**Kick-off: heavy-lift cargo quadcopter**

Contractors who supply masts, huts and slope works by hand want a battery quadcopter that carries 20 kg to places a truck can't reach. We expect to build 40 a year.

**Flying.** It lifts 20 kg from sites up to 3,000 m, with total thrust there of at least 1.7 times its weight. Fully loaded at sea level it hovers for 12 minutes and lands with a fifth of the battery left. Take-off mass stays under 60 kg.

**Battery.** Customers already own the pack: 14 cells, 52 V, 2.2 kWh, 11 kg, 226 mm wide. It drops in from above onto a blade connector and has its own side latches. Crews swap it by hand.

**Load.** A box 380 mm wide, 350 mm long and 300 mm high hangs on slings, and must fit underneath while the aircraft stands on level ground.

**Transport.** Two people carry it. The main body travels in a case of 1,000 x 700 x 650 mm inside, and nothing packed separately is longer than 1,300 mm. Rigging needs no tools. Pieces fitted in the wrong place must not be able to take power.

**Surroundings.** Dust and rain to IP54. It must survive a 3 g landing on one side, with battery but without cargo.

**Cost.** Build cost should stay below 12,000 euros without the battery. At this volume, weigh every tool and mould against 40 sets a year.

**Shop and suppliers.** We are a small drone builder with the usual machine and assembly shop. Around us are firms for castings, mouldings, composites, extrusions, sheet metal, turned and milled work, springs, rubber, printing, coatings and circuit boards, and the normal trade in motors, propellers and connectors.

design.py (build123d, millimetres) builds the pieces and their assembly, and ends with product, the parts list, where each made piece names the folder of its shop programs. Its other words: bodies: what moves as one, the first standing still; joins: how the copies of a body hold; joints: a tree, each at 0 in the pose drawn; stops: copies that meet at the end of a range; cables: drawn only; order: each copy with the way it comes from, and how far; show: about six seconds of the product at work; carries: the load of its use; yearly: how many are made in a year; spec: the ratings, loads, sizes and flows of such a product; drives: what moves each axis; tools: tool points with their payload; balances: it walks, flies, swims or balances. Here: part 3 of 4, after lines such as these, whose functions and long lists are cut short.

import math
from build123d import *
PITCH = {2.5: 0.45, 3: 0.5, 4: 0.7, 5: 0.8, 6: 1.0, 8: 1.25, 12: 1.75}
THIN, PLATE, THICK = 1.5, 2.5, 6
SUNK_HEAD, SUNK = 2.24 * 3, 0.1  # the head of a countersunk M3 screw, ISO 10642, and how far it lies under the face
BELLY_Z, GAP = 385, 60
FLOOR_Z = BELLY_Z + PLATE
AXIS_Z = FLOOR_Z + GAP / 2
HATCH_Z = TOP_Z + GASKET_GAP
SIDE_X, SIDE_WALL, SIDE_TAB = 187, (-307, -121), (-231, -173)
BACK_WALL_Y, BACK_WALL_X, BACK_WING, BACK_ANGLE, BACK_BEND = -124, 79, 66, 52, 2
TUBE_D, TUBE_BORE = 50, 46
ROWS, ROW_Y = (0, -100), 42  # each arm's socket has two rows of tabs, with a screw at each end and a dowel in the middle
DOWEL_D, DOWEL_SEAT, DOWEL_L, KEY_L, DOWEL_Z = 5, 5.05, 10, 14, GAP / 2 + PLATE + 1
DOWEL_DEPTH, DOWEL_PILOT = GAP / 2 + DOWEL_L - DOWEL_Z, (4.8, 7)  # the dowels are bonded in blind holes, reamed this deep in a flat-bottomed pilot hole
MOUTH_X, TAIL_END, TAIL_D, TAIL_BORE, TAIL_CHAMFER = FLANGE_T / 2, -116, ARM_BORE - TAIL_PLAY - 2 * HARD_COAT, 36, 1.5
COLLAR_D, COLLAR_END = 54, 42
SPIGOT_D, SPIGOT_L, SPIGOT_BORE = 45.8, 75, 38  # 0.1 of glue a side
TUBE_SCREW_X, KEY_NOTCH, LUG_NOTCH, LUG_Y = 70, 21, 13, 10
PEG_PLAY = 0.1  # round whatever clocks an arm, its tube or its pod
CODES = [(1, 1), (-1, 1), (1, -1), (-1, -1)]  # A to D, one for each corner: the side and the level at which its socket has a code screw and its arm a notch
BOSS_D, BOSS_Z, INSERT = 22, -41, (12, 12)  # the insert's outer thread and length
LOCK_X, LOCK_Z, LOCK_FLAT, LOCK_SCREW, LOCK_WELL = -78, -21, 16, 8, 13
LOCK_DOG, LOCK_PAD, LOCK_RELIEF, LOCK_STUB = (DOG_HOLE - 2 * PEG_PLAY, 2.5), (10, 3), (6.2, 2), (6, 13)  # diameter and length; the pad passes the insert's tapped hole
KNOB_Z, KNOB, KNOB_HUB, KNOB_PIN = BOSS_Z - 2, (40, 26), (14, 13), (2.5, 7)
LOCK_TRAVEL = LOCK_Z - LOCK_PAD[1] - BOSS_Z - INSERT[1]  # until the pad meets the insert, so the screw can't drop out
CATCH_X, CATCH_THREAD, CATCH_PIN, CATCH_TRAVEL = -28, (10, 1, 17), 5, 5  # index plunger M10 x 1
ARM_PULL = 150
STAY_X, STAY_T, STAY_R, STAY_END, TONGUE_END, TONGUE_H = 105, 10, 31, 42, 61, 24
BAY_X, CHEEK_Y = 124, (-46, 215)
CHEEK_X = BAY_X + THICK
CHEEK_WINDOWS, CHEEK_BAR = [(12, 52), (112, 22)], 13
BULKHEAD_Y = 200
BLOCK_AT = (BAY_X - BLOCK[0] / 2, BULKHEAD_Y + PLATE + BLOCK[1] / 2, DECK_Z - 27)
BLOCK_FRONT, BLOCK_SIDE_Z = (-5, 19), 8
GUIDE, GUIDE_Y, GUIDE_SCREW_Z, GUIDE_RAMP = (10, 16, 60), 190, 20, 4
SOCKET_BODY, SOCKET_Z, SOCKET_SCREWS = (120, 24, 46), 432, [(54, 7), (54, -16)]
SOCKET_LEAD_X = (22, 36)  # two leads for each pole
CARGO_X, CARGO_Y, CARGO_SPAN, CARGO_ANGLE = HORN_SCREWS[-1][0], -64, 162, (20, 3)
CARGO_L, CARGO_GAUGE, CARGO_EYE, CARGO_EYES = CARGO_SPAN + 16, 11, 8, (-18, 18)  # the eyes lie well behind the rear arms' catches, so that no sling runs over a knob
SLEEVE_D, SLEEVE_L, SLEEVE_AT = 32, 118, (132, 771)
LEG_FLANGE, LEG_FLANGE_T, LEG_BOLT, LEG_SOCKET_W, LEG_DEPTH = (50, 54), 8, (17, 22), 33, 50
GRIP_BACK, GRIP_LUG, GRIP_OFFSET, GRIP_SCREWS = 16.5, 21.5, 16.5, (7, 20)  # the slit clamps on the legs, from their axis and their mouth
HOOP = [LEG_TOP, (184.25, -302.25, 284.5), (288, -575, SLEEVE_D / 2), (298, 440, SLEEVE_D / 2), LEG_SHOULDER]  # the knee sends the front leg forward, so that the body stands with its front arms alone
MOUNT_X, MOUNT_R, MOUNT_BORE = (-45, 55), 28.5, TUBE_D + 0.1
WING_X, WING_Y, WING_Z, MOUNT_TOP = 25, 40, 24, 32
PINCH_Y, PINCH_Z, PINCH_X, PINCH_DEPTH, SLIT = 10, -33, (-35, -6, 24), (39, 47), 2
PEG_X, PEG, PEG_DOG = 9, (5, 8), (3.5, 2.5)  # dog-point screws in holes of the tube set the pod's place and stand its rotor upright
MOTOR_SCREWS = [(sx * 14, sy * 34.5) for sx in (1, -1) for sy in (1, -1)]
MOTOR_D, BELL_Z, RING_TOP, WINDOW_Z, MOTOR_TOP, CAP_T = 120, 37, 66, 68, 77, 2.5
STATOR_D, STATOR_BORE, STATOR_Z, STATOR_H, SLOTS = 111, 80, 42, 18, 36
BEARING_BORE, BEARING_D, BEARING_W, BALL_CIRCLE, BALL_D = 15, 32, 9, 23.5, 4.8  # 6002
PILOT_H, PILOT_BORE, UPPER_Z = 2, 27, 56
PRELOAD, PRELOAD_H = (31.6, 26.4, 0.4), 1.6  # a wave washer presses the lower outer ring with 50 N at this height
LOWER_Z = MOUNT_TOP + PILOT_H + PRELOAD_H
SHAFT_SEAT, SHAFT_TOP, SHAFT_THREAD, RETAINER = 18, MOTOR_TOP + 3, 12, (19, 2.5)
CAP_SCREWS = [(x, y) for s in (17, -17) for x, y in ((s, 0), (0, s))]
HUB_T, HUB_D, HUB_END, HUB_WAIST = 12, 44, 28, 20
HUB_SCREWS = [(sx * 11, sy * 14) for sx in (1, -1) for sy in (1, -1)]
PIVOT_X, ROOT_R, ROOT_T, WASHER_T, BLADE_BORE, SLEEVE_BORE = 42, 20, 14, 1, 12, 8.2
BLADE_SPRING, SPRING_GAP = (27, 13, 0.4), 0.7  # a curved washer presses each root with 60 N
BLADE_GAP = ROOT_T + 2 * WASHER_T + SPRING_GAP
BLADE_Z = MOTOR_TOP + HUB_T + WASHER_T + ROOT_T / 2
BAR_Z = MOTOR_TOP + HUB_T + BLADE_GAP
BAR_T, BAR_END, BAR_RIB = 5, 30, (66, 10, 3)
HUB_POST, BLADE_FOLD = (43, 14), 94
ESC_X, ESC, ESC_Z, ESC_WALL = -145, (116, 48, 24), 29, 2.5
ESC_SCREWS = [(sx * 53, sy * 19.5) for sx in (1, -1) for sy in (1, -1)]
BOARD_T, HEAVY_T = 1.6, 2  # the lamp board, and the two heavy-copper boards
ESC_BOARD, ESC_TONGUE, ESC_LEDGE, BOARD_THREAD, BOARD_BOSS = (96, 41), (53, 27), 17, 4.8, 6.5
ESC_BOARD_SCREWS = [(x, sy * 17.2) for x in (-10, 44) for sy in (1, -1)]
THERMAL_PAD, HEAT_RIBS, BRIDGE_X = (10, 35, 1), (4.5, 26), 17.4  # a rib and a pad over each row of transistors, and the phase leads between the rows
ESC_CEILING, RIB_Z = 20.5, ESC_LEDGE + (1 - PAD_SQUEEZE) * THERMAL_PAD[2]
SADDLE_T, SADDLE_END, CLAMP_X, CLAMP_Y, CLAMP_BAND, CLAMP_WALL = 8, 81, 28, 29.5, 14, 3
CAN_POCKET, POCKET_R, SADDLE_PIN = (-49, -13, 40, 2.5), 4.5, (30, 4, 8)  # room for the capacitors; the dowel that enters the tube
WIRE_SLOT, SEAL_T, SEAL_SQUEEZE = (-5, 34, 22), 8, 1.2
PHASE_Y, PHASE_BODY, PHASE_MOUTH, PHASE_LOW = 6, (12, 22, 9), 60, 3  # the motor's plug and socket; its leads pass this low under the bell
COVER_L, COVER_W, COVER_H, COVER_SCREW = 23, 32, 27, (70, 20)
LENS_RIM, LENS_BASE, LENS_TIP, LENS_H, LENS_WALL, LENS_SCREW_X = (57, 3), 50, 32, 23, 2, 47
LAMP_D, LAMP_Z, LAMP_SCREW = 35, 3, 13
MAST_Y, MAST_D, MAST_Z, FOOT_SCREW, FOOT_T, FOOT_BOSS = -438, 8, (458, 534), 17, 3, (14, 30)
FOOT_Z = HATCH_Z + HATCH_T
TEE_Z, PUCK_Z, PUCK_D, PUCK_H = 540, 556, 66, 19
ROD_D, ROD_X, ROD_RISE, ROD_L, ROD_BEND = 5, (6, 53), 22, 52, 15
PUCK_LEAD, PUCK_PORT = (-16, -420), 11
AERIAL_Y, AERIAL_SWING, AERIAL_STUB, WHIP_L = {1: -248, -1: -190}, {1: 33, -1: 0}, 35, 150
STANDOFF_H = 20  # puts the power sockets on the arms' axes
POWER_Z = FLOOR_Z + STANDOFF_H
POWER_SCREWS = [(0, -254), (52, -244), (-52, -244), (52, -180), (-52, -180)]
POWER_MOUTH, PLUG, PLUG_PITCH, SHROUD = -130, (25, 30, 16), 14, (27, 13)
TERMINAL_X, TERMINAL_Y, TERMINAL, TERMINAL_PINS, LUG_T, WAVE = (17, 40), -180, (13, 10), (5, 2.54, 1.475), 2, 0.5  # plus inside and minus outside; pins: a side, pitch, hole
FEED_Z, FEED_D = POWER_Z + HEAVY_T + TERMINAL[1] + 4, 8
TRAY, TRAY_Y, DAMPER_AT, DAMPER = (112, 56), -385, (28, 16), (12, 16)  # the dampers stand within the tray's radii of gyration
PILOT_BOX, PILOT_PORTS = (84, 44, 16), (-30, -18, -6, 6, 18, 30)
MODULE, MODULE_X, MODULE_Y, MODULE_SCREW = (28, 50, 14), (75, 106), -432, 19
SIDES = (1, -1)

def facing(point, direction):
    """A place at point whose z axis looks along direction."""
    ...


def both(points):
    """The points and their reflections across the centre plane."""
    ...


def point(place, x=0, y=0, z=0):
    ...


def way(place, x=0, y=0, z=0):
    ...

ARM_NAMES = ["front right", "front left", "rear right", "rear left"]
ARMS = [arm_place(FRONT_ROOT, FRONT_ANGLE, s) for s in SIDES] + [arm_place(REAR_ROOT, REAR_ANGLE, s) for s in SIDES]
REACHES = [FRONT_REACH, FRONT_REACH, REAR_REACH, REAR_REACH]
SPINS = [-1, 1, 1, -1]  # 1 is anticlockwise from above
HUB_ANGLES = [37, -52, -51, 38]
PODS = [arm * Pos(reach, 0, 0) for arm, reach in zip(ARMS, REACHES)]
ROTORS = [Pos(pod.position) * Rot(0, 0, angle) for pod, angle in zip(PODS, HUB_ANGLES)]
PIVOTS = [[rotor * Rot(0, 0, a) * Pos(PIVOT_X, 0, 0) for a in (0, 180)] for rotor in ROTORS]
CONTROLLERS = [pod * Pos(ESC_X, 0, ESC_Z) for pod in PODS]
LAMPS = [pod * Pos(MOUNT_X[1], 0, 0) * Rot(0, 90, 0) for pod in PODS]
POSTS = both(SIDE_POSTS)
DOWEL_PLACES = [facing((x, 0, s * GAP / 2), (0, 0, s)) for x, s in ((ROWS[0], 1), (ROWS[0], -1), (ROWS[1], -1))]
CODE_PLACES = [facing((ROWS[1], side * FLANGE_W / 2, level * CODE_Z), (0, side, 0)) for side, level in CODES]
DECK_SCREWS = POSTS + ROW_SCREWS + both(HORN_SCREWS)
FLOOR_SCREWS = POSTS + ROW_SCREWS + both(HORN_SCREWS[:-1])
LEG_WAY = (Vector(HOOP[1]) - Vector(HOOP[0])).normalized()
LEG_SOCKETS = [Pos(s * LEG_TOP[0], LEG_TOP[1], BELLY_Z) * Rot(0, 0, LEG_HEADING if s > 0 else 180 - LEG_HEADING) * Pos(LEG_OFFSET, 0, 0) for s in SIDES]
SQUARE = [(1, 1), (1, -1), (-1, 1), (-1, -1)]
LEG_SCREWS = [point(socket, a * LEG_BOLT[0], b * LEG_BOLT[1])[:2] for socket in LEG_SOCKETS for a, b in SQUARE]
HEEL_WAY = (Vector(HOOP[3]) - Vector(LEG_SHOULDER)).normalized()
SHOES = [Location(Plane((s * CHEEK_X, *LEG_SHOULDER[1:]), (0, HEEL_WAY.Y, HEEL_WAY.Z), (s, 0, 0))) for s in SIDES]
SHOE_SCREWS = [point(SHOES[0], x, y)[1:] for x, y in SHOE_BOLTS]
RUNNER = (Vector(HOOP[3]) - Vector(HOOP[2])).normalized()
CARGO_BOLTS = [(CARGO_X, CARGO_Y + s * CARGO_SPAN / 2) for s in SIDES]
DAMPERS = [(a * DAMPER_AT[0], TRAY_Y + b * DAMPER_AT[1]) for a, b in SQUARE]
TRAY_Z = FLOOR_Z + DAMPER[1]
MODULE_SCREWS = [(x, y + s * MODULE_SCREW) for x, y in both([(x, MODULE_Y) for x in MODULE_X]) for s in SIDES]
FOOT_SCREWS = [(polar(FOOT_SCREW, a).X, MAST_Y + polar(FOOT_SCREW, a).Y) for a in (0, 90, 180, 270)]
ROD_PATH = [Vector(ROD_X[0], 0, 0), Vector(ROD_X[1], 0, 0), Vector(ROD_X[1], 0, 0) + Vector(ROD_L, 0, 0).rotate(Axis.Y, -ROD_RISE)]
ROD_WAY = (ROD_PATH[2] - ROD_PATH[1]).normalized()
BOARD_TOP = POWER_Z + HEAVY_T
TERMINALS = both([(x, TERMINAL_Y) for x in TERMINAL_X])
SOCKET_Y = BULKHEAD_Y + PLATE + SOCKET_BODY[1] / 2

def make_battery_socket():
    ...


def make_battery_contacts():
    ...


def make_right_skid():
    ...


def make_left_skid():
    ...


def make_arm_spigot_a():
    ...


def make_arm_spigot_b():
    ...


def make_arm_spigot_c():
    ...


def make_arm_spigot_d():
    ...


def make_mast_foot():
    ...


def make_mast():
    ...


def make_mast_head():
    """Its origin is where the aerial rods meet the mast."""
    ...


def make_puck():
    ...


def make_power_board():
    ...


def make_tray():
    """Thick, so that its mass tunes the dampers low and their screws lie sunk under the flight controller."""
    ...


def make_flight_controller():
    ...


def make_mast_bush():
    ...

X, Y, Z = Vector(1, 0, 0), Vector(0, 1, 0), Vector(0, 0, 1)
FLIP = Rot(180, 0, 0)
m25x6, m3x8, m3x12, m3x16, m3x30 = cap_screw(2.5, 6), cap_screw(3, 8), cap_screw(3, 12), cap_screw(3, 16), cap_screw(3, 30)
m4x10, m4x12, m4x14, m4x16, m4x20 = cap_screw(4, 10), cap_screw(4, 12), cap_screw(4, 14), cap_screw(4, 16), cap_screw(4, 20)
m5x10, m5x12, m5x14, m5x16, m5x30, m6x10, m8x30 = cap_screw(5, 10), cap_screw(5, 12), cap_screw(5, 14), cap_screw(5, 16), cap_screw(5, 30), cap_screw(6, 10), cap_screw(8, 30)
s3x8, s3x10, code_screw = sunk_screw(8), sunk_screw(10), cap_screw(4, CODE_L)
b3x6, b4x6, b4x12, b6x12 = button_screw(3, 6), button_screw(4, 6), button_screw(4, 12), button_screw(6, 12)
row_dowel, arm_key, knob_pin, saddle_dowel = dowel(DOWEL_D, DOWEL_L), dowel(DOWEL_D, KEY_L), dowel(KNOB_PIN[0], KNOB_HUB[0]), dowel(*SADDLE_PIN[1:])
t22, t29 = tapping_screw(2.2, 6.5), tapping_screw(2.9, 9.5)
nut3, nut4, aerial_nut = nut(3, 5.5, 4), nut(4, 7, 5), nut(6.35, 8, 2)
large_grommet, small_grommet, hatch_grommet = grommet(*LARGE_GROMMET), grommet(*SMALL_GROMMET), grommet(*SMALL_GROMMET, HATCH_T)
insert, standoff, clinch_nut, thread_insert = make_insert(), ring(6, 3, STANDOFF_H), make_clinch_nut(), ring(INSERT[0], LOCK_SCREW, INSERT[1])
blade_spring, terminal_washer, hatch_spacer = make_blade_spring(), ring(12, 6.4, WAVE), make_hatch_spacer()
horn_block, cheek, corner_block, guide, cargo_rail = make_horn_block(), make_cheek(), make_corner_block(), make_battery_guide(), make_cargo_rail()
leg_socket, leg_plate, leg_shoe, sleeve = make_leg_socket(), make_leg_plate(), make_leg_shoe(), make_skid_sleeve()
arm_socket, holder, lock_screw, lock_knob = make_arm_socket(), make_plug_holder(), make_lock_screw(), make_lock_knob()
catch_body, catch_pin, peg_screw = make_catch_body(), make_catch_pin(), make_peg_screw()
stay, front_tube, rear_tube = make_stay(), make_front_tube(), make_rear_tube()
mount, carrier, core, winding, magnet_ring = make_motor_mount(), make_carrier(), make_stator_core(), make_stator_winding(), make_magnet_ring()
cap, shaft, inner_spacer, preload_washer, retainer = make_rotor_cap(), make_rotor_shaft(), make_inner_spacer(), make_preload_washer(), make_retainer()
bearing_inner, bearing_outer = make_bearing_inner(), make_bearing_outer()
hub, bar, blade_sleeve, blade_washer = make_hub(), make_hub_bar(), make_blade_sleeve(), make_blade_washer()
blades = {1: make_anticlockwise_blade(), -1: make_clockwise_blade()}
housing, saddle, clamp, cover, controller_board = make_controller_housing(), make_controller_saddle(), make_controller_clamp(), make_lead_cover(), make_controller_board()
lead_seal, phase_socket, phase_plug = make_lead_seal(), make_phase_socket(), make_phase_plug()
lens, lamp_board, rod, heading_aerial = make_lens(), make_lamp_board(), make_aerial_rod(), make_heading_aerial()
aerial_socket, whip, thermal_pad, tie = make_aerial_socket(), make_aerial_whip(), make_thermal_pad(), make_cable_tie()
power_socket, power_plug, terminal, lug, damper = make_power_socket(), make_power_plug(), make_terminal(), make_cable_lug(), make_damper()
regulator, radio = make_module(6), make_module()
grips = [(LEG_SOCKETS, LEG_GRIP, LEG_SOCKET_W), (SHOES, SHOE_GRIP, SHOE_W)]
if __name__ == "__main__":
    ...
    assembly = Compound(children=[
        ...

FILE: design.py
        *[facing((a * (BLOCK_AT[0] + BLOCK_FRONT[0]), BULKHEAD_Y, BLOCK_AT[2] + b * BLOCK_FRONT[1]), -Y) * m4x12 for a, b in SQUARE],  # Bulkhead screw
        *[facing((a * CHEEK_X, BLOCK_AT[1], BLOCK_AT[2] + b * BLOCK_SIDE_Z), a * X) * m4x16 for a, b in SQUARE],  # Block screw
        *[Location(Plane((s * BAY_X, GUIDE_Y, AXIS_Z), Y, -s * X)) * guide for s in SIDES],  # Battery guide
        *[facing((a * (BAY_X - GUIDE[0] + 4), GUIDE_Y, AXIS_Z + b * GUIDE_SCREW_Z), -a * X) * m4x12 for a, b in SQUARE],  # Guide screw
        Pos(0, SOCKET_Y, SOCKET_Z) * make_battery_socket(),  # Battery socket-1
        Pos(0, SOCKET_Y, SOCKET_Z + SOCKET_BODY[2] / 2 + 2) * make_battery_contacts(),  # Battery contacts-1
        *[facing((x, BULKHEAD_Y, SOCKET_Z + z), -Y) * m5x10 for x, z in both(SOCKET_SCREWS)],  # Socket screw
        *[Location(Plane((s * (CARGO_X - CARGO_GAUGE), CARGO_Y, BELLY_Z), s * Y, -Z)) * cargo_rail for s in SIDES],  # Cargo rail
        *[Pos(x, y, BELLY_Z - CARGO_ANGLE[1]) * FLIP * m4x12 for x, y in both(CARGO_BOLTS)],  # Cargo screw
        *[Pos(x, y, FLOOR_Z) * nut4 for x, y in both(CARGO_BOLTS[1:])],  # Cargo nut
        *[Pos(s * BAY_X, y, BELLY_Z) * Rot(0, 0, 90 - 90 * s) * tie for s in SIDES for y, _ in CHEEK_WINDOWS],  # Cable tie
        Pos(0, 0, 0) * make_right_skid(),  # Right skid-1
        Pos(0, 0, 0) * make_left_skid(),  # Left skid-1
        *[facing(at, (s * RUNNER.X, RUNNER.Y, 0)) * sleeve for s in SIDES for d in SLEEVE_AT for at in [(s * (HOOP[2][0] + d * RUNNER.X), HOOP[2][1] + d * RUNNER.Y, HOOP[2][2])]],  # Skid sleeve
        *[place * leg_socket for place in LEG_SOCKETS],  # Leg socket
        *[place * Pos(0, 0, PLATE) * leg_plate for place in LEG_SOCKETS],  # Leg plate
        *[Pos(x, y, BELLY_Z - LEG_FLANGE_T) * FLIP * m5x16 for x, y in LEG_SCREWS],  # Leg screw
        *[place * leg_shoe for place in SHOES],  # Leg shoe
        *[facing((s * BAY_X, y, z), -s * X) * m5x12 for s in SIDES for y, z in SHOE_SCREWS],  # Shoe screw
        *[place * grip * facing((-x, -width / 2, -GRIP_OFFSET), -Y) * m5x30 for places, grip, width in grips for place in places for x in GRIP_SCREWS],  # Grip screw
        *[arm * arm_socket for arm in ARMS],  # Arm socket
        *[arm * place * Pos(0, 0, -DOWEL_DEPTH) * row_dowel for arm in ARMS for place in DOWEL_PLACES],  # Row dowel
        *[arm * Pos(ROWS[1], 0, DOWEL_Z) * FLIP * arm_key for arm in ARMS],  # Arm key
        *[arm * place * code_screw for arm, place in zip(ARMS, CODE_PLACES)],  # Code screw
        *[arm * Pos(LOCK_X, 0, BOSS_Z) * thread_insert for arm in ARMS],  # Thread insert
        *[arm * Pos(LOCK_X, 0, LOCK_Z) * lock_screw for arm in ARMS],  # Lock screw
        *[arm * Pos(LOCK_X, 0, KNOB_Z) * FLIP * lock_knob for arm in ARMS],  # Lock knob
        *[arm * facing((LOCK_X - KNOB_HUB[0] / 2, 0, KNOB_Z - KNOB_PIN[1]), X) * knob_pin for arm in ARMS],  # Knob pin
        *[arm * Pos(CATCH_X, 0, BOSS_Z) * FLIP * catch_body for arm in ARMS],  # Catch body
        *[arm * Pos(CATCH_X, 0, BOSS_Z) * FLIP * catch_pin for arm in ARMS],  # Catch pin
        ARMS[0] * Rot(0, 90, 0) * make_arm_spigot_a(),  # Arm spigot A-1
        ARMS[1] * Rot(0, 90, 0) * make_arm_spigot_b(),  # Arm spigot B-1
        ARMS[2] * Rot(0, 90, 0) * make_arm_spigot_c(),  # Arm spigot C-1
        ARMS[3] * Rot(0, 90, 0) * make_arm_spigot_d(),  # Arm spigot D-1
        *[arm * Pos(TAIL_END, 0, 0) * Rot(0, 90, 0) * holder for arm in ARMS],  # Plug holder
        *[arm * Pos(COLLAR_END, 0, 0) * front_tube for arm in ARMS[:2]],  # Front tube
        *[arm * Pos(COLLAR_END, 0, 0) * rear_tube for arm in ARMS[2:]],  # Rear tube
        *[arm * Pos(TUBE_SCREW_X, 0, -TUBE_D / 2) * FLIP * b4x6 for arm in ARMS],  # Tube screw
        *[arm * Location(Plane((STAY_X, 0, 0), s * Y, -X)) * stay for arm, s in zip(ARMS[2:], SIDES)],  # Stay
        *[arm * facing((STAY_X, 0, s * STAY_R), s * Z) * b4x12 for arm in ARMS[2:] for s in SIDES],  # Stay screw
        *[pod * mount for pod in PODS],  # Motor mount
        *[pod * facing((x, 0.5 - PINCH_Y, PINCH_Z), -Y) * m4x20 for pod in PODS for x in PINCH_X],  # Pinch screw
        *[pod * facing((a * PEG_X, b * (TUBE_D / 2 + PEG_PLAY), 0), b * Y) * peg_screw for pod in PODS for b, a in SQUARE],  # Peg screw
        *[pod * carrier for pod in PODS],  # Carrier
        *[pod * Pos(x, y, WING_Z) * FLIP * m4x16 for pod in PODS for x, y in MOTOR_SCREWS],  # Motor screw
        *[pod * Pos(0, 0, STATOR_Z) * core for pod in PODS],  # Stator core

        *[pod * Pos(0, 0, STATOR_Z) * winding for pod in PODS],  # Stator winding
        *[pod * Pos(0, 0, z) * bearing_outer for pod in PODS for z in (LOWER_Z, UPPER_Z)],  # Bearing outer ring
        *[pod * Pos(0, 0, z) * bearing_inner for pod in PODS for z in (LOWER_Z, UPPER_Z)],  # Bearing inner ring
        *[pod * Pos(0, 0, LOWER_Z - PRELOAD_H) * preload_washer for pod in PODS],  # Preload washer
        *[pod * Pos(0, 0, LOWER_Z + BEARING_W) * inner_spacer for pod in PODS],  # Inner spacer
        *[rotor * shaft for rotor in ROTORS],  # Rotor shaft
        *[rotor * cap for rotor in ROTORS],  # Rotor cap
        *[rotor * Pos(x, y, MOTOR_TOP - SUNK) * s3x8 for rotor in ROTORS for x, y in CAP_SCREWS],  # Cap screw
        *[rotor * Pos(0, 0, BELL_Z) * magnet_ring for rotor in ROTORS],  # Magnet ring
        *[rotor * Pos(0, 0, LOWER_Z - RETAINER[1]) * retainer for rotor in ROTORS],  # Retainer
        *[rotor * Pos(0, 0, LOWER_Z - RETAINER[1]) * FLIP * b6x12 for rotor in ROTORS],  # Retainer screw
        *[rotor * Pos(0, 0, MOTOR_TOP) * hub for rotor in ROTORS],  # Hub
        *[rotor * Pos(x, y, MOTOR_TOP + HUB_T) * m4x20 for rotor in ROTORS for x, y in HUB_SCREWS],  # Hub screw
        *[rotor * Pos(0, 0, BAR_Z) * bar for rotor in ROTORS],  # Hub bar
        *[pivot * Pos(0, 0, BAR_Z - BLADE_GAP) * blade_sleeve for pair in PIVOTS for pivot in pair],  # Blade sleeve
        *[pivot * Pos(0, 0, z) * blade_washer for pair in PIVOTS for pivot in pair for z in (BAR_Z - BLADE_GAP, BLADE_Z + ROOT_T / 2)],  # Blade washer
        *[pivot * Pos(0, 0, BAR_Z - SPRING_GAP) * blade_spring for pair in PIVOTS for pivot in pair],  # Blade spring
        *[pivot * Pos(0, 0, BAR_Z + BAR_T) * m8x30 for pair in PIVOTS for pivot in pair],  # Blade bolt
        *[pivot * Pos(0, 0, BLADE_Z) * blades[-1] for pair, spin in zip(PIVOTS, SPINS) for pivot in pair if spin < 0],  # Clockwise blade
        *[pivot * Pos(0, 0, BLADE_Z) * blades[1] for pair, spin in zip(PIVOTS, SPINS) for pivot in pair if spin > 0],  # Anticlockwise blade
        *[place * housing for place in CONTROLLERS],  # Controller housing
        *[place * Pos(0, 0, ESC_LEDGE - HEAVY_T) * controller_board for place in CONTROLLERS],  # Controller board
        *[place * Pos(x, y, ESC_LEDGE - HEAVY_T) * FLIP * m25x6 for place in CONTROLLERS for x, y in ESC_BOARD_SCREWS],  # Controller board screw
        *[place * Pos(x, 0, RIB_Z) * thermal_pad for place in CONTROLLERS for x in HEAT_RIBS],  # Thermal pad
        *[place * saddle for place in CONTROLLERS],  # Controller saddle
        *[place * Pos(SADDLE_PIN[0], 0, 0) * FLIP * saddle_dowel for place in CONTROLLERS],  # Saddle dowel
        *[place * Pos(0, 0, -CAN_POCKET[3] - SEAL_T) * lead_seal for place in CONTROLLERS],  # Lead seal
        *[place * Pos(PHASE_MOUTH, 0, 0) * phase_socket for place in CONTROLLERS],  # Phase socket
        *[place * Pos(PHASE_MOUTH, 0, 0) * phase_plug for place in CONTROLLERS],  # Phase plug
        *[place * Pos(x, y, ESC[2]) * m3x30 for place in CONTROLLERS for x, y in ESC_SCREWS],  # Housing screw
        *[place * Pos(0, 0, -ESC_Z) * clamp for place in CONTROLLERS],  # Controller clamp
        *[place * Pos(a * CLAMP_X, b * CLAMP_Y, -SADDLE_T - 1) * insert for place in CONTROLLERS for a, b in SQUARE],  # Clamp insert
        *[place * Pos(a * CLAMP_X, b * CLAMP_Y, 0) * m3x16 for place in CONTROLLERS for a, b in SQUARE],  # Clamp screw
        *[place * cover for place in CONTROLLERS],  # Lead cover
        *[place * Pos(COVER_SCREW[0], s * COVER_SCREW[1], 3) * m3x8 for place in CONTROLLERS for s in SIDES],  # Cover screw
        *[place * lens for place in LAMPS],  # Lens
        *[place * Pos(0, 0, LAMP_Z - BOARD_T) * lamp_board for place in LAMPS],  # Lamp board
        *[place * Pos(s * LAMP_SCREW, 0, LAMP_Z - BOARD_T) * FLIP * t22 for place in LAMPS for s in SIDES],  # Lamp screw
        *[pod * facing((LENS_SCREW_X, s * MOUNT_R, 0), s * Y) * t29 for pod in PODS for s in SIDES],  # Lens screw
        Pos(0, MAST_Y, FOOT_Z) * make_mast_foot(),  # Mast foot-1
        *[Pos(x, y, FOOT_Z + FOOT_T) * m3x12 for x, y in FOOT_SCREWS],  # Foot screw
        *[Pos(x, y, HATCH_Z) * FLIP * nut3 for x, y in FOOT_SCREWS],  # Foot nut
        Pos(0, MAST_Y, HATCH_Z) * make_mast_bush(),  # Mast bush-1
        Pos(0, MAST_Y, MAST_Z[0]) * make_mast(),  # Mast-1
        Pos(0, MAST_Y, TEE_Z) * make_mast_head(),  # Mast head-1
        *[Pos(0, MAST_Y, TEE_Z) * Rot(0, 0, turn) * rod for turn in (0, 180)],  # Aerial rod
        *[Pos(0, MAST_Y, TEE_Z) * Rot(0, 0, turn) * heading_aerial for turn in (0, 180)],  # Heading aerial
        Pos(0, MAST_Y, PUCK_Z) * make_puck(),  # Navigation puck-1
        Pos(*PUCK_LEAD, FOOT_Z) * hatch_grommet,  # Hatch grommet-1
        facing((0, BACK_WALL_Y, FEED_Z), Y) * small_grommet,  # Small grommet-1
        *[facing((x, BACK_WALL_Y, FEED_Z), Y) * large_grommet for x, _ in TERMINALS],  # Large grommet
        *[Pos(s * (SIDE_X + PLATE), AERIAL_Y[s], AXIS_Z) * Rot(0, s * 90, 0) * aerial_socket for s in SIDES],  # Aerial socket
        *[Pos(s * (SIDE_X + PLATE + AERIAL_STUB), AERIAL_Y[s], AXIS_Z) * Rot(0, -s * AERIAL_SWING[s], 0) * whip for s in SIDES],  # Aerial whip
        *[facing((s * SIDE_X, AERIAL_Y[s], AXIS_Z), -s * X) * aerial_nut for s in SIDES],  # Aerial nut
        *[Pos(x, y, FLOOR_Z) * standoff for x, y in POWER_SCREWS],  # Standoff
        Pos(0, 0, POWER_Z) * make_power_board(),  # Power board-1
        *[Pos(x, y, BELLY_Z) * FLIP * b3x6 for x, y in POWER_SCREWS],  # Standoff screw
        *[Pos(x, y, BOARD_TOP) * b3x6 for x, y in POWER_SCREWS],  # Power board screw
        *[arm * Pos(POWER_MOUTH, 0, 0) * power_socket for arm in ARMS],  # Power socket
        *[arm * Pos(POWER_MOUTH, 0, 0) * power_plug for arm in ARMS],  # Power plug
        *[Pos(x, y, BOARD_TOP) * terminal for x, y in TERMINALS],  # Battery terminal
        *[Pos(x, y, BOARD_TOP + TERMINAL[1]) * lug for x, y in TERMINALS],  # Cable lug
        *[Pos(x, y, BOARD_TOP + TERMINAL[1] + LUG_T) * terminal_washer for x, y in TERMINALS],  # Terminal washer
        *[Pos(x, y, BOARD_TOP + TERMINAL[1] + LUG_T + WAVE) * m6x10 for x, y in TERMINALS],  # Terminal screw
        *[Pos(x, y, FLOOR_Z) * damper for x, y in DAMPERS],  # Damper
        Pos(0, TRAY_Y, TRAY_Z) * make_tray(),  # Tray-1
        *[Pos(x, y, TRAY_Z + THICK - SUNK) * s3x10 for x, y in DAMPERS],  # Tray screw
        Pos(0, TRAY_Y, TRAY_Z + THICK) * make_flight_controller(),  # Flight controller-1
        Pos(MODULE_X[0], MODULE_Y, FLOOR_Z) * regulator,  # Avionics regulator-1
        Pos(MODULE_X[1], MODULE_Y, FLOOR_Z) * regulator,  # Radio regulator-1
        Pos(-MODULE_X[0], MODULE_Y, FLOOR_Z) * radio,  # Heading receiver-1
        Pos(-MODULE_X[1], MODULE_Y, FLOOR_Z) * radio,  # Radio-1
        *[Pos(x, y, BELLY_Z) * FLIP * b3x6 for x, y in DAMPERS + MODULE_SCREWS],  # Module screw
    ])


# ================================================================ product
def copies(name, count, first=1):
    return [f"{name}-{k}" for k in range(first, first + count)]


def of(i, name, count=1):
    """The copies of a piece that belong to arm i."""
    return copies(name, count, i * count + 1)


def made(name, material, finish, **more):
    return {name: {"folder": name.lower().replace(" ", "_"), "material": material, "finish": finish, **more}}


def bought(name, label, finish="stainless steel", **more):
    return {name: {"bought": label, "finish": finish, **more}}


def thread(d, start, end, male=False, pitch=None):
    return {"male": male, "d": d, "pitch": pitch or PITCH[d], "from": list(start), "to": list(end)}


def put(names, direction=None, travel=40, **more):
    names = [names] if isinstance(names, str) else names
    return {"put": names, **({"from": list(direction), "travel": travel} if direction else {}), **more}


ALU, HARD_ALU, SHEET_ALU = "aluminium 6061-T6", "aluminium 7075-T6", "aluminium 5052-H32"
BLACK, ANODISED, DECK_BLUE, HATCH_BLUE, PLASTIC = "#1d1c1a paint", "#1d1c1a anodised", "#1a2230 paint", "#101b2b paint", "#1b1b1b plastic"
ABOVE, BELOW, RIGHT, LEFT, AHEAD, BEHIND = (0, 0, 1), (0, 0, -1), (1, 0, 0), (-1, 0, 0), (0, -1, 0), (0, 1, 0)
MOTOR_KIT = "frameless outer-rotor motor 111 x 18, 36 slots, 42 poles, 85 rpm/V, 52 V, 58 A rated, 125 A peak"
BATTERY_SOCKET = "battery blade socket 100 V 500 A, anti-spark, with data contacts"
BEARING = "sealed ball bearing 6002-2RS, clearance C3, 15 x 32 x 9"
CATCH = "index plunger M10x1, pin 5, travel 5, sprung, without rest position"
AERIAL = "swivel aerial 2.4 GHz, 5 dBi, on an SMA bulkhead socket"
MODULE_THREADS = [thread(3, (0, s * MODULE_SCREW, 0), (0, s * MODULE_SCREW, 5)) for s in SIDES]
SCREWS = {
    "ISO4762 M2.5x6": ["Controller board screw"], "ISO4762 M3x8": ["Cover screw"], "ISO4762 M3x12": ["Foot screw"], "ISO4762 M3x16": ["Clamp screw"],
    "ISO4762 M3x30": ["Housing screw"], "ISO4762 M4x14": ["Corner screw"], "ISO4762 M4x10": ["Hatch screw", "Deck screw", "Belly screw", "Front screw", "Nose screw"],
    "ISO4762 M4x12": ["Bumper screw", "Bulkhead screw", "Guide screw", "Cargo screw"], "ISO4762 M4x16": ["Rail screw", "Block screw", "Motor screw"],
    "ISO4762 M4x20": ["Pinch screw", "Hub screw"], "ISO4762 M6x10": ["Terminal screw"], "ISO4762 M5x10": ["Socket screw"], "ISO4762 M5x16": ["Leg screw"], "ISO4762 M5x12": ["Shoe screw"],
    "ISO4762 M5x14": ["Cheek screw"], "ISO4762 M8x30": ["Blade bolt"], "ISO7380 M3x6": ["Standoff screw", "Power board screw", "Module screw"],
    "ISO7380 M4x6": ["Tube screw"], "ISO7380 M4x12": ["Stay screw"], "ISO7380 M6x12": ["Retainer screw"], "TAPPING 2.2x6.5": ["Lamp screw"], "TAPPING 2.9x9.5": ["Lens screw"],
    "ISO10511 M3": ["Foot nut"], "ISO10511 M4": ["Cargo nut"], "ISO4762 M5x30": ["Grip screw"], "ISO4762 M4x30": ["Code screw"], "ISO10642 M3x8": ["Cap screw"], "ISO10642 M3x10": ["Tray screw"],
    "ISO2338 5x10": ["Row dowel"], "ISO2338 5x14": ["Arm key"], "ISO2338 2.5x14": ["Knob pin"], "ISO2338 4x8": ["Saddle dowel"],
}
SPIGOTS = [f"Arm spigot {letter}" for letter in "ABCD"]  # in the order of ARM_NAMES
PIECES = {}
for entry in [
    made("Deck", ALU, DECK_BLUE), made("Front hatch", ALU, HATCH_BLUE), made("Centre hatch", ALU, HATCH_BLUE),
    *[made(name, ALU, BLACK) for name in ("Right skid", "Left skid")],
    *[made(name, ALU, ANODISED) for name in (
        "Belly plate", "Front wall", "Nose wall", "Right wall", "Left wall", "Post", "Corner post", "Horn block", "Cheek", "Cross rail", "Bulkhead", "Corner block",
        "Cargo rail", "Leg socket", "Leg shoe", "Stay", "Motor mount", "Carrier", "Rotor cap", "Controller housing", "Controller saddle",
        "Mast foot", "Mast", "Aerial rod", "Tray", "Leg plate", "Hatch spacer")],
    *[made(name, HARD_ALU, ANODISED) for name in ("Arm socket", *SPIGOTS, "Hub", "Hub bar")],
    made("Back wall", SHEET_ALU, ANODISED), made("Battery guide", "acetal (POM)", PLASTIC),
    made("Lock screw", "alloy steel 42CrMo4", "nickel", threads=[thread(LOCK_SCREW, (0, 0, -LOCK_PAD[1] - LOCK_RELIEF[1]), (0, 0, KNOB_Z - LOCK_Z), male=True)]),
    *[made(name, "stainless steel 303", "stainless steel") for name in ("Rotor shaft", "Inner spacer", "Retainer", "Blade sleeve")],
    *[made(name, "foam", "black rubber") for name in ("Front gasket", "Centre gasket", "Lead seal")],
    *[made(name, "PA12", PLASTIC) for name in ("Controller clamp", "Lead cover", "Mast head", "Plug holder")],
    made("Lens", "PETG", "#e6d9a2 plastic"), made("Blade washer", "acetal (POM)", PLASTIC),
    made("Power board", "FR4", "green"), made("Controller board", "FR4", "green"), made("Lamp board", "FR4", "white"),
    *[bought(name, label) for label, names in SCREWS.items() for name in names],
    bought("Front tube", "carbon fibre tube 50 x 46, roll-wrapped, cut to 634 and drilled", "#24272c plastic", material="carbon fibre", grams=295),
    bought("Rear tube", "carbon fibre tube 50 x 46, roll-wrapped, cut to 917 and drilled", "#24272c plastic", material="carbon fibre", grams=427),
    bought("Clockwise blade", "folding propeller blade 43 x 14 inch, clockwise, carbon-filled nylon", "#35373a plastic", material="PA6-GF30", grams=165),
    bought("Anticlockwise blade", "folding propeller blade 43 x 14 inch, anticlockwise, carbon-filled nylon", "#35373a plastic", material="PA6-GF30", grams=165),
    bought("Stator core", MOTOR_KIT, "#4c5a3a paint", material="electrical steel M270-35A", grams=360),
    bought("Stator winding", MOTOR_KIT, "copper", material="copper", grams=270),
    bought("Magnet ring", MOTOR_KIT, BLACK, material="steel", grams=250),
    bought("Bearing outer ring", BEARING, "steel", material="bearing steel 100Cr6", grams=20), bought("Bearing inner ring", BEARING, "steel", material="bearing steel 100Cr6", grams=10),
    bought("Preload washer", "wave spring washer for a 32 mm bearing, 31.6 x 26.4 x 0.4, 50 N at 1.6", "steel", material="spring steel", grams=0.7, flexible=True),
    bought("Thread insert", "solid thread insert M8, outside M12, 12 long, free-running, with locking keys", material="stainless steel", grams=6,
           threads=[thread(INSERT[0], (0, 0, 0), (0, 0, INSERT[1]), male=True), thread(LOCK_SCREW, (0, 0, 0), (0, 0, INSERT[1]))]),
    bought("Lock knob", "star knob 40, DIN 6336, steel bush bored 6, with cross hole", PLASTIC, material="PA6-GF30", grams=20),
    bought("Catch body", CATCH, "zinc steel", material="zinc steel", grams=10, threads=[thread(CATCH_THREAD[0], (0, 0, -1), (0, 0, -CATCH_THREAD[2]), True, CATCH_THREAD[1])]),
    bought("Catch pin", CATCH, "black", material="steel pin, blackened, with a pa6 knob", grams=10),
    bought("Peg screw", "set screw with dog point, ISO 4028 M5 x 8", material="stainless steel", grams=0.8, threads=[thread(PEG[0], (0, 0, 0), (0, 0, PEG[1] - PEG_DOG[1]), male=True)]),
    bought("Vent patch", "self-adhesive vent 36 x 13, membrane on a polyester backing", PLASTIC, material="PET", grams=0.1, flexible=True),
    bought("Blade spring", "curved spring washer 13 x 27 x 0.4, free height 2.4, 36 N/mm", material="stainless spring steel 301", grams=1.4, flexible=True),
    bought("Hatch nut", "CLINCH M4"), bought("Terminal washer", "DIN137 M6"),
    bought("Standoff", "aluminium round spacer M3 x 20, threaded, outside 6", "aluminium", material="aluminium", grams=1.2, threads=[thread(3, (0, 0, 0), (0, 0, STANDOFF_H))]),
    bought("Thermal pad", "self-adhesive insulating silicone gap pad 10 x 35 x 1, soft, 6 W/mK", "grey rubber", material="silicone", grams=1),
    bought("Mast bush", "flanged nylon cable bush for a 6 mm hole, bore 5", PLASTIC, material="PA6", grams=0.1),
    bought("Cable tie", "cable tie 3.6 x 140, nylon", PLASTIC, material="PA6", grams=0.5, flexible=True),
    bought("Clamp insert", "INSERT M3x6", "brass"),
    bought("Skid sleeve", "rubber skid sleeve for 25 mm tube, 32 x 118", "#2c2a27 rubber", material="rubber EPDM", grams=43),
    bought("Bumper", "rubber foot 18 x 12 with steel washer, screw hole M4", "black rubber", material="rubber", grams=3),
    bought("Hatch grommet", "split rubber grommet for an 11 mm hole, 11 x 3, 2.5 mm panel", "black rubber", material="rubber", grams=0.8),
    bought("Small grommet", "split rubber grommet for an 11 mm hole, 11 x 3, 1.5 mm panel", "black rubber", material="rubber", grams=0.7),
    bought("Large grommet", "split rubber grommet for a 14 mm hole, 14 x 8, 1.5 mm panel", "black rubber", material="rubber", grams=1.1),
    bought("Battery socket", BATTERY_SOCKET, PLASTIC, material="PA6-GF30 V0", grams=190,
           threads=[thread(5, (x, -SOCKET_BODY[1] / 2, z), (x, 10 - SOCKET_BODY[1] / 2, z)) for x, z in both(SOCKET_SCREWS)]),
    bought("Battery contacts", BATTERY_SOCKET, "#cfc6a8 metal", material="copper", grams=35),
    bought("Power socket", "keyed board socket, two 7 mm poles and four signal contacts on a flying lead, 500 V, 75 A, 150 A peak", "yellow plastic", material="PA6", grams=18),
    bought("Power plug", "keyed cable plug, two 7 mm poles and four signal contacts, 500 V, 75 A, 150 A peak", "yellow plastic", material="PA6", grams=18),
    bought("Phase socket", "keyed three-pole panel socket, 4 mm contacts, 500 V, 60 A, 130 A peak", PLASTIC, material="PA6", grams=6),
    bought("Phase plug", "keyed three-pole cable plug, 4 mm contacts, 500 V, 60 A, 130 A peak", PLASTIC, material="PA6", grams=6),
    bought("Battery terminal", "press-fit board power terminal M6, 13 x 13, 25 pins, 250 A, tinned brass", "tin", material="brass", grams=13, threads=[thread(6, (0, 0, 1), (0, 0, TERMINAL[1]))]),
    bought("Cable lug", "tubular cable lug M6, 16 mm2", "tin", material="copper", grams=9),
    bought("Damper", "hollow silicone bellows mount 12 x 16, two tapped holes M3, 0.3 N/mm", "black rubber", material="silicone", grams=1.2,
           threads=[thread(3, (0, 0, 0), (0, 0, 5.2)), thread(3, (0, 0, DAMPER[1]), (0, 0, DAMPER[1] - 5.2))]),
    bought("Flight controller", "flight controller with gyroscopes, accelerometers and barometer, 5 V 3 W", "dark grey plastic", material="ABS", grams=60),
    bought("Avionics regulator", "step-down regulator module, input to 100 V, output 5 V, 5 A", "aluminium", material="aluminium", grams=35, threads=MODULE_THREADS),
    bought("Radio regulator", "step-down regulator module, input to 100 V, output 12 V, 3 A", "aluminium", material="aluminium", grams=35, threads=MODULE_THREADS),
    bought("Radio", "control and telemetry radio 2.4 GHz, 10 km, 12 V 6 W", "dark grey paint", material="aluminium", grams=45, threads=MODULE_THREADS),
    bought("Heading receiver", "dual-aerial satellite heading receiver, 5 V 1 W", "dark grey paint", material="aluminium", grams=30, threads=MODULE_THREADS),
    bought("Navigation puck", "satellite receiver and compass, 5 V 0.5 W", "white plastic", material="ABS", grams=48),
    bought("Heading aerial", "satellite patch aerial 27 mm with coaxial lead", "#3a3a3c plastic", material="ABS", grams=14),
    bought("Aerial socket", AERIAL, PLASTIC, material="ABS", grams=10, threads=[thread(6.35, (0, 0, 0), (0, 0, -10), True, 0.706)]),  # SMA, 1/4-36
    bought("Aerial whip", AERIAL, PLASTIC, material="TPE", grams=12),
    bought("Aerial nut", "SMA panel nut 1/4-36", "brass", material="brass", grams=0.5, threads=[thread(6.35, (0, 0, 0), (0, 0, 2), pitch=0.706)]),
]:
    PIECES.update(entry)

TUBES = copies("Front tube", 2) + copies("Rear tube", 2)
BLADES = [copies("Clockwise blade" if spin < 0 else "Anticlockwise blade", 2, 2 * SPINS[:i].count(spin) + 1) for i, spin in enumerate(SPINS)]
UNLOCKED = 360 * LOCK_TRAVEL / PITCH[LOCK_SCREW]
ARM_PARTS = {"Tube screw": 1, "Plug holder": 1, "Power plug": 1, "Motor mount": 1, "Pinch screw": 3, "Peg screw": 4, "Carrier": 1, "Motor screw": 4, "Stator core": 1,
             "Stator winding": 1, "Bearing outer ring": 2, "Preload washer": 1, "Thermal pad": 2, "Controller housing": 1, "Controller board": 1, "Controller board screw": 4,
             "Controller saddle": 1, "Saddle dowel": 1, "Lead seal": 1, "Phase socket": 1, "Phase plug": 1, "Housing screw": 4, "Controller clamp": 1, "Clamp insert": 4, "Clamp screw": 4,
             "Lead cover": 1, "Cover screw": 2, "Lens": 1, "Lamp board": 1, "Lamp screw": 2, "Lens screw": 2}
ROTOR_PARTS = {"Rotor shaft": 1, "Rotor cap": 1, "Cap screw": 4, "Magnet ring": 1, "Bearing inner ring": 2, "Inner spacer": 1, "Retainer": 1, "Retainer screw": 1, "Hub": 1, "Hub screw": 4,
               "Hub bar": 1, "Blade sleeve": 2, "Blade washer": 4, "Blade spring": 2, "Blade bolt": 2}


def stowed(i):
    """Propeller i turned across its arm, with both blades folded back along the tube."""
    heading = math.degrees(math.atan2(*way(ARMS[i], 1)[1::-1]))
    turn = (heading + 90 - HUB_ANGLES[i] + 180) % 360 - 180
    return {f"{ARM_NAMES[i]} rotor": round(turn * SPINS[i]), f"{ARM_NAMES[i]} blade fold 1": 90, f"{ARM_NAMES[i]} blade fold 2": -90}


BODIES, JOINTS, STOPS, JOINS, DRIVES, BUILD_ARMS = {"frame": []}, [], [], [], [], []
for i, (name, arm, pod) in enumerate(zip(ARM_NAMES, ARMS, PODS)):
    def one(piece):
        return f"{piece}-{i + 1}"

    stay_parts = of(i - 2, "Stay") + of(i - 2, "Stay screw", 2) if i > 1 else []
    out, inward, left, right = way(arm, 1), way(arm, -1), way(arm, 0, 1), way(arm, 0, -1)
    outers, inners, washers = of(i, "Bearing outer ring", 2), of(i, "Bearing inner ring", 2), of(i, "Blade washer", 4)
    dowels, pegs, spigot = of(i, "Row dowel", 3), of(i, "Peg screw", 4), f"{SPIGOTS[i]}-1"
    BODIES[f"{name} arm"] = [spigot, TUBES[i]] + stay_parts + [c for piece, n in ARM_PARTS.items() for c in of(i, piece, n)]
    BODIES[f"{name} rotor"] = [c for piece, n in ROTOR_PARTS.items() for c in of(i, piece, n)]
    BODIES[f"{name} lock"] = [one("Lock screw"), one("Lock knob"), one("Knob pin")]
    BODIES[f"{name} catch"] = [one("Catch pin")]
    JOINTS += [
        # 4 N m on the knob jacks the tail up with 2.5 kN, which leaves the root no play. The sprung catch rides up the tail's ramp and drops in by itself as the arm goes home,
        # so it holds the arm should the screw be forgotten or work loose; its knob is held down to draw the arm
        {"name": f"{name} lock", "type": "screw", "on": "frame", "moves": f"{name} lock", "at": point(arm, LOCK_X, 0, BOSS_Z), "axis": BELOW, "pitch": PITCH[LOCK_SCREW], "range": [0, UNLOCKED]},
        {"name": f"{name} catch", "type": "slide", "on": "frame", "moves": f"{name} catch", "at": point(arm, CATCH_X, 0, BOSS_Z), "axis": BELOW, "range": [0, CATCH_TRAVEL],
         "holds_by": [one("Catch body"), one("Catch pin")]},
        {"name": f"{name} arm", "type": "slide", "on": "frame", "moves": f"{name} arm", "at": point(arm), "axis": out, "range": [0, ARM_PULL], "comes_out": True,
         "after": {f"{name} lock": UNLOCKED, f"{name} catch": CATCH_TRAVEL}},
        {"name": f"{name} rotor", "type": "hinge", "on": f"{name} arm", "moves": f"{name} rotor", "at": point(pod, 0, 0, UPPER_Z), "axis": [0, 0, SPINS[i]]},
    ]
    STOPS += [{"joint": f"{name} arm", "at": 0, "between": [spigot, one("Arm socket")]},
              {"joint": f"{name} lock", "at": 0, "between": [one("Lock screw"), spigot]},
              {"joint": f"{name} lock", "at": UNLOCKED, "between": [one("Lock screw"), one("Thread insert")]}]
    for k, blade_name in enumerate(BLADES[i]):
        BODIES[f"{name} blade {k + 1}"] = [blade_name]
        JOINTS.append({"name": f"{name} blade fold {k + 1}", "type": "hinge", "on": f"{name} rotor", "moves": f"{name} blade {k + 1}", "at": point(PIVOTS[i][k], 0, 0, BLADE_Z),
                       "axis": ABOVE, "range": [-BLADE_FOLD, BLADE_FOLD], "holds_by": [of(i, "Blade washer", 4)[2 * k + 1], blade_name]})
        STOPS += [{"joint": f"{name} blade fold {k + 1}", "at": s * BLADE_FOLD, "between": [blade_name, one("Hub")]} for s in SIDES]
    DRIVES.append({"joint": f"{name} rotor", "by": [one("Stator core"), one("Magnet ring")], "rated": 6.5, "peak": 14, "speed": 21600})  # 0.112 N m per A, 3600 rpm
    JOINS += [
        [TUBES[i], spigot, "glue"], [one("Motor mount"), TUBES[i], "clamp"], [one("Controller clamp"), TUBES[i], "clamp"], [one("Stator core"), one("Carrier"), "glue"],
        [one("Magnet ring"), one("Rotor cap"), "press"],  # shrunk on over retaining compound; the bell is then balanced to G 6.3 with epoxy putty between its vanes
        [one("Power socket"), "Power board-1", "solder"], *[[c, one("Controller housing"), "glue"] for c in of(i, "Thermal pad", 2)],
        [outers[1], one("Carrier"), "glue"], *[[c, one("Rotor shaft"), "press"] for c in inners],
        *[[c, one("Arm socket"), "glue"] for c in dowels + [one("Arm key")]], [one("Saddle dowel"), one("Controller saddle"), "glue"],  # retaining compound
        [one("Knob pin"), one("Lock screw"), "press"], [one("Knob pin"), one("Lock knob"), "press"],
        [one("Plug holder"), spigot, "glue"], [one("Power plug"), one("Plug holder"), "glue"],  # plug and leads are bedded in silicone, which lets the plug find its socket
        [one("Lead seal"), one("Controller saddle"), "press"], [one("Phase socket"), one("Controller housing"), "glue"],
        [one("Phase plug"), one("Phase socket"), "press"],  # its spring contacts hold it, and a hand pulls it
        *[[c, one("Controller clamp"), "press"] for c in of(i, "Clamp insert", 4)],  # knurled and melted in
        # thread locker; the frame's screws get it too, but for those of hatches and terminals
        *[[c, one(held), "glue"] for screw, n, held in (("Blade bolt", 2, "Hub"), ("Hub screw", 4, "Rotor shaft"), ("Cap screw", 4, "Rotor shaft"), ("Retainer screw", 1, "Rotor shaft"),
                                                        ("Motor screw", 4, "Carrier"), ("Code screw", 1, "Arm socket")) for c in of(i, screw, n)],
    ]
    if stay_parts:
        JOINS.append([stay_parts[0], TUBES[i], "glue"])
    BUILD_ARMS += [
        {"group": f"bell {i}", "steps": [put(one("Rotor cap")), put(one("Rotor shaft"), BELOW, 50), put(of(i, "Cap screw", 4), ABOVE), put(one("Magnet ring"), BELOW, 40)]},
        {"group": f"motor {i}", "steps": [
            put(one("Carrier")), put([outers[1], inners[1]], BELOW), put(one("Inner spacer"), BELOW), put([outers[0], inners[0]], BELOW),
            put([one("Stator core"), one("Stator winding")], ABOVE, 45), put(f"@bell {i}", ABOVE, 45), put(one("Retainer"), BELOW), put(one("Retainer screw"), BELOW)]},
        {"group": f"pod {i}", "steps": [put(one("Motor mount")), put(one("Preload washer"), ABOVE), put(f"@motor {i}", ABOVE), put(of(i, "Motor screw", 4), BELOW)]},
        {"group": f"lamp {i}", "steps": [put(one("Lens")), put(one("Lamp board"), inward), put(of(i, "Lamp screw", 2), inward)]},
        {"group": f"saddle {i}", "steps": [put(one("Controller saddle")), put(one("Saddle dowel"), ABOVE), put(one("Lead seal"), BELOW)]},
        {"group": f"controller {i}", "steps": [  # the board comes with its leads and the motor's socket soldered on
            put(one("Controller housing")), put(of(i, "Thermal pad", 2), BELOW), put(one("Controller board"), BELOW), put(of(i, "Controller board screw", 4), BELOW), put(one("Phase socket"), BELOW),
            put(f"@saddle {i}", BELOW), put(of(i, "Housing screw", 4), ABOVE)]},
        {"group": f"clamp {i}", "steps": [put(one("Controller clamp")), put(of(i, "Clamp insert", 4), ABOVE)]},
        {"group": f"socket {i}", "steps": [put(one("Arm socket")), put([dowels[0], one("Arm key")], ABOVE), put(dowels[1:], BELOW), put(one("Code screw"), way(arm, 0, CODES[i][0]))]},
        {"group": f"lock {i}", "steps": [put(one("Thread insert")), put(one("Lock screw"), ABOVE)]},
        {"group": f"arm {i}", "steps": [  # the controller's power plug passes through the tube's slot and out at the tail; the motor's plug mates as the pod goes on
            put(spigot), put(TUBES[i], out, SPIGOT_L + 10), put(one("Tube screw"), BELOW), *[put(c, out, REACHES[i]) for c in stay_parts[:1]],
            put(f"@controller {i}", ABOVE, 60), put(f"@clamp {i}", BELOW, 60), put(of(i, "Clamp screw", 4), ABOVE), put(one("Plug holder"), inward), put(one("Power plug"), inward),
            put([f"@pod {i}", one("Phase plug")], out, 140), put(pegs[:2], left), put(pegs[2:], right), put(of(i, "Pinch screw", 3), right), put(one("Lead cover"), ABOVE), put(of(i, "Cover screw", 2), ABOVE),
            put(f"@lamp {i}", out), put(of(i, "Lens screw", 2)[0], left), put(of(i, "Lens screw", 2)[1], right)]},
        {"group": f"propeller {i}", "steps": [
            put(one("Hub")), put(of(i, "Blade sleeve", 2), ABOVE), put(washers[0::2], ABOVE), put(BLADES[i], ABOVE), put(washers[1::2], ABOVE), put(of(i, "Blade spring", 2), ABOVE),
            put(one("Hub bar"), ABOVE), put(of(i, "Blade bolt", 2), ABOVE)]},
    ]

SKIDS = ["Right skid-1", "Left skid-1"]
for k, skid_name in enumerate(SKIDS):
    JOINS += [[f"Leg socket-{k + 1}", skid_name, "clamp"], [f"Leg shoe-{k + 1}", skid_name, "clamp"], *[[c, skid_name, "press"] for c in of(k, "Skid sleeve", 2)],
              [f"Aerial rod-{k + 1}", "Mast head-1", "glue"], [f"Heading aerial-{k + 1}", f"Aerial rod-{k + 1}", "glue"],
              *[[c, f"Cheek-{k + 1}", "tie"] for c in of(k, "Cable tie", 2)]]
JOINS += [
    ["Battery contacts-1", "Battery socket-1", "glue"],  # moulded in by the socket's maker
    *[[c, "Power board-1", "press"] for c in copies("Battery terminal", 4)], ["Vent patch-1", "Front wall-1", "glue"],
    ["Mast-1", "Mast foot-1", "glue"], ["Mast bush-1", "Mast foot-1", "glue"], ["Mast head-1", "Mast-1", "glue"],
    ["Navigation puck-1", "Mast head-1", "glue"], ["Flight controller-1", "Tray-1", "glue"],  # on their makers' adhesive pads
    *[[c, "Belly plate-1", "glue"] for c in copies("Leg plate", 2)], *[[c, "Deck-1", "press"] for c in copies("Hatch nut", 4)],
    *[[c, "Deck-1", "glue"] for c in ["Front gasket-1", "Centre gasket-1"] + copies("Hatch spacer", 6)],
    ["Hatch grommet-1", "Front hatch-1", "snap"], *[[c, "Back wall-1", "snap"] for c in ["Small grommet-1"] + copies("Large grommet", 4)],
]


def paired(name, count, travel=40, inward=False):
    """Steps for the right and the left copies, each from its own side."""
    return [put(of(k, name, count), (-s if inward else s, 0, 0), travel) for k, s in enumerate(SIDES)]


ORDER = BUILD_ARMS + [
    {"group": "bay", "steps": [
        put("Bulkhead-1"), put(copies("Corner block", 2), BEHIND), put(copies("Bulkhead screw", 4), AHEAD), put(["Battery socket-1", "Battery contacts-1"], BEHIND),
        put(copies("Socket screw", 4), AHEAD), put("Cheek-1", RIGHT), put("Cross rail-1", LEFT), put("Cheek-2", LEFT), *paired("Block screw", 2), *paired("Rail screw", 2),
        put(copies("Battery guide", 2), ABOVE, 70), *paired("Guide screw", 2, inward=True)]},
    *[{"group": f"gear {k}", "steps": [
        put(SKIDS[k]), put(of(k, "Skid sleeve", 2), along=SKIDS[k]), put(f"Leg socket-{k + 1}", (-s * LEG_WAY.X, -LEG_WAY.Y, -LEG_WAY.Z), 50), put(f"Leg shoe-{k + 1}", (-s * HEEL_WAY.X, -HEEL_WAY.Y, -HEEL_WAY.Z), 50)]}
      for k, s in enumerate(SIDES)],
    {"group": "power", "steps": [put("Power board-1"), put(copies("Battery terminal", 4), ABOVE), put(copies("Power socket", 4), ABOVE)]},
    {"group": "back wall", "steps": [put("Back wall-1"), put(["Small grommet-1"] + copies("Large grommet", 4), BEHIND)]},
    *[{"group": f"wall {k}", "steps": [put(wall), put([f"Aerial socket-{k + 1}", f"Aerial whip-{k + 1}"], (s, 0, 0)), put(f"Aerial nut-{k + 1}", (-s, 0, 0))]}
      for k, (s, wall) in enumerate(zip(SIDES, ("Right wall-1", "Left wall-1")))],
    {"group": "nose", "steps": [put("Front wall-1"), put(["Vent patch-1"] + copies("Corner post", 2), BEHIND), put(copies("Front screw", 4), AHEAD), *paired("Nose wall", 1), *paired("Nose screw", 2)]},
    {"group": "mast", "steps": [
        put("Front hatch-1"), put("Hatch grommet-1", ABOVE), put("Mast foot-1", ABOVE), put(copies("Foot screw", 4), ABOVE), put(copies("Foot nut", 4), BELOW), put("Mast bush-1", BELOW), put("Mast-1", ABOVE),
        put("Mast head-1", ABOVE), *paired("Aerial rod", 1), *[put(f"Heading aerial-{k + 1}", (s * ROD_WAY.X, 0, ROD_WAY.Z)) for k, s in enumerate(SIDES)], put("Navigation puck-1", ABOVE)]},
    put("Belly plate-1"),
    *[put(f"@socket {i}", ABOVE, 70) for i in range(4)],
    put(copies("Leg plate", 2) + copies("Post", len(POSTS)) + copies("Horn block", 2), ABOVE, 70),
    put(copies("Belly screw", len(FLOOR_SCREWS)), BELOW),
    put("@nose", ABOVE, 70), put(copies("Bumper", 2), BELOW), put(copies("Bumper screw", 2), BELOW),
    put("@bay", ABOVE, 130), *paired("Cheek screw", 4, inward=True),
    *[put(f"@gear {k}", path=[[0, 0, -10], [150 * s, 0, 0]]) for k, s in enumerate(SIDES)],

    put(copies("Leg screw", 8), BELOW, 20), *paired("Shoe screw", 4, inward=True),
    *[put(of(k, "Grip screw", 2), way(place, 0, -1), 35) for k, place in enumerate(LEG_SOCKETS + SHOES)],  # pinched last, when the frame has set each fitting on its leg
    put(copies("Cargo rail", 2), BELOW), put(copies("Cargo screw", 4), BELOW), put(copies("Cargo nut", 2), ABOVE),
    put("@wall 0", ABOVE, 230), put("@wall 1", ABOVE, 230), put("@back wall", ABOVE, 70),
    put(copies("Standoff", len(POWER_SCREWS)) + copies("Damper", 4) + ["Avionics regulator-1", "Radio regulator-1", "Heading receiver-1", "Radio-1"], ABOVE, 70),
    put(copies("Standoff screw", len(POWER_SCREWS)) + copies("Module screw", len(DAMPERS + MODULE_SCREWS)), BELOW),
    put("@power", ABOVE, 70), put(copies("Power board screw", len(POWER_SCREWS)), ABOVE), put(copies("Cable lug", 4), ABOVE),
    put(copies("Terminal washer", 4), ABOVE), put(copies("Terminal screw", 4), ABOVE),
    put(copies("Cable tie", 4), in_place="tied"), put("Tray-1", ABOVE, 70), put(copies("Tray screw", 4), ABOVE), put("Flight controller-1", ABOVE, 70),
    {"group": "deck", "steps": [put("Deck-1"), put(copies("Hatch nut", 4), BELOW), put(["Front gasket-1", "Centre gasket-1"] + copies("Hatch spacer", 6), ABOVE)]},
    put("@deck", ABOVE, 130), put(copies("Deck screw", len(DECK_SCREWS)), ABOVE),
    put("Centre hatch-1", ABOVE), put("@mast", ABOVE), put(copies("Hatch screw", 4) + copies("Corner screw", 2), ABOVE),
    *[put(f"@arm {i}", way(ARMS[i], 1), ARM_PULL) for i in (2, 3, 0, 1)],
    *[put(f"@lock {i}", BELOW) for i in range(4)],
    *[step for i, arm in enumerate(ARMS, 1) for step in (put(f"Lock knob-{i}", BELOW), put(f"Knob pin-{i}", way(arm, -1), 20), put([f"Catch body-{i}", f"Catch pin-{i}"], BELOW))],
    put(copies("Stay screw", 4)[0::2], ABOVE), put(copies("Stay screw", 4)[1::2], BELOW),
    *[step for i in range(4) for step in (put(f"@propeller {i}", ABOVE), put(of(i, "Hub screw", 4), ABOVE))],
]


def run(body, place, *stations):
    """Stations of a cable, each a point and a heading in the coordinates of place."""
    return [[body, list(point(place, *at)), list(way(place, *heading))] for at, heading in stations]


def inboard(*stations, side=1):
    return run("frame", Location(), *[((side * x, y, z), (side * u, v, w)) for (x, y, z), (u, v, w) in stations])


def cable(d, colour, through):
    return {"d": d, "finish": f"{colour} rubber", "through": through}


PILOT_Z = TRAY_Z + THICK + PILOT_BOX[2] / 2
PILOT_FRONT, PILOT_BACK = TRAY_Y - PILOT_BOX[1] / 2 + 0.5, TRAY_Y + PILOT_BOX[1] / 2 - 0.5
MODULE_Z, MODULE_TOP = FLOOR_Z + MODULE[2] / 2, FLOOR_Z + MODULE[2]
MODULE_FRONT, MODULE_BACK, MODULE_INNER = MODULE_Y - MODULE[1] / 2, MODULE_Y + MODULE[1] / 2, MODULE_X[0] - MODULE[0] / 2
SOCKET_BASE = SOCKET_Z - SOCKET_BODY[2] / 2
CABLES = []
for s in SIDES:
    for k, (colour, pole, end) in enumerate(zip(("black", "red"), (-1, 1), TERMINAL_X[::-1])):  # a minus and a plus lead run tied together under each cheek
        low = k * (FEED_D + 0.6)
        start = SOCKET_LEAD_X[1] if pole == s else -SOCKET_LEAD_X[0]  # the socket's two inner leads cross behind the bulkhead, the black one round the red ones
        behind = [(start + 38, 236), (50, 236)] if pole < s else [(start + 36, 226)]
        CABLES.append(cable(FEED_D, colour, inboard(
            ((start, SOCKET_Y, SOCKET_BASE - 3), BELOW), ((start, 216, 392 - low), BELOW), *[((x, y, 356 - low), RIGHT) for x, y in behind],
            ((103, 226, 356 - low), RIGHT), ((133, 196, 361 - low), (0, -1, 0.2)),
            ((128.5, 125, 380.5 - low), AHEAD), ((128.5, 5, 380.5 - low), AHEAD), ((98, -26, 384 - low), (-1, -0.2, 0.25)), ((end + 33, -38, 398 - k * 4), (-1, -0.45, 0.55)), ((end, -92, FEED_Z), AHEAD),
            ((end, BACK_WALL_Y, FEED_Z), AHEAD), ((end, TERMINAL_Y + 25, FEED_Z), AHEAD), side=s)))
    CABLES.append(cable(1.1, "black", inboard(  # heading aerials, inside the mast and the rods
        ((-s * (MODULE_X[0] + 4 * s), MODULE_Y + 8 * s, MODULE_TOP), ABOVE), ((-s * 40, MAST_Y + 3 * s, 420 - 3 * s), (s, 0, 0.1)), ((1.2, MAST_Y, 444), ABOVE), ((1.2, MAST_Y, TEE_Z - 4.5), ABOVE),
        ((ROD_X[0], MAST_Y, TEE_Z), RIGHT), ((ROD_X[1] - 3, MAST_Y, TEE_Z), RIGHT), (ROD_PATH[1] + ROD_WAY * 3 + (0, MAST_Y, TEE_Z), ROD_WAY), (ROD_PATH[2] + (0, MAST_Y, TEE_Z), ROD_WAY), side=s)))
    CABLES.append(cable(2.5, "black", inboard(  # radio aerials
        ((-s * MODULE_X[1], MODULE_Y + 12 - 6 * s, MODULE_TOP), ABOVE), ((-s * 90, -395, 440 + 1.5 * s), (s * 0.6, 1, 0)), ((15, -310, 441.5), (0.3 * s + 0.3, 1, 0)), ((85, -228, 441.5), (1, 0.1, 0)),
        ((135, -228 + 8 * (s < 0), 430), (1, -0.3 * s, -0.3)), ((SIDE_X + PLATE - 10, AERIAL_Y[s], AXIS_Z), RIGHT), side=s)))
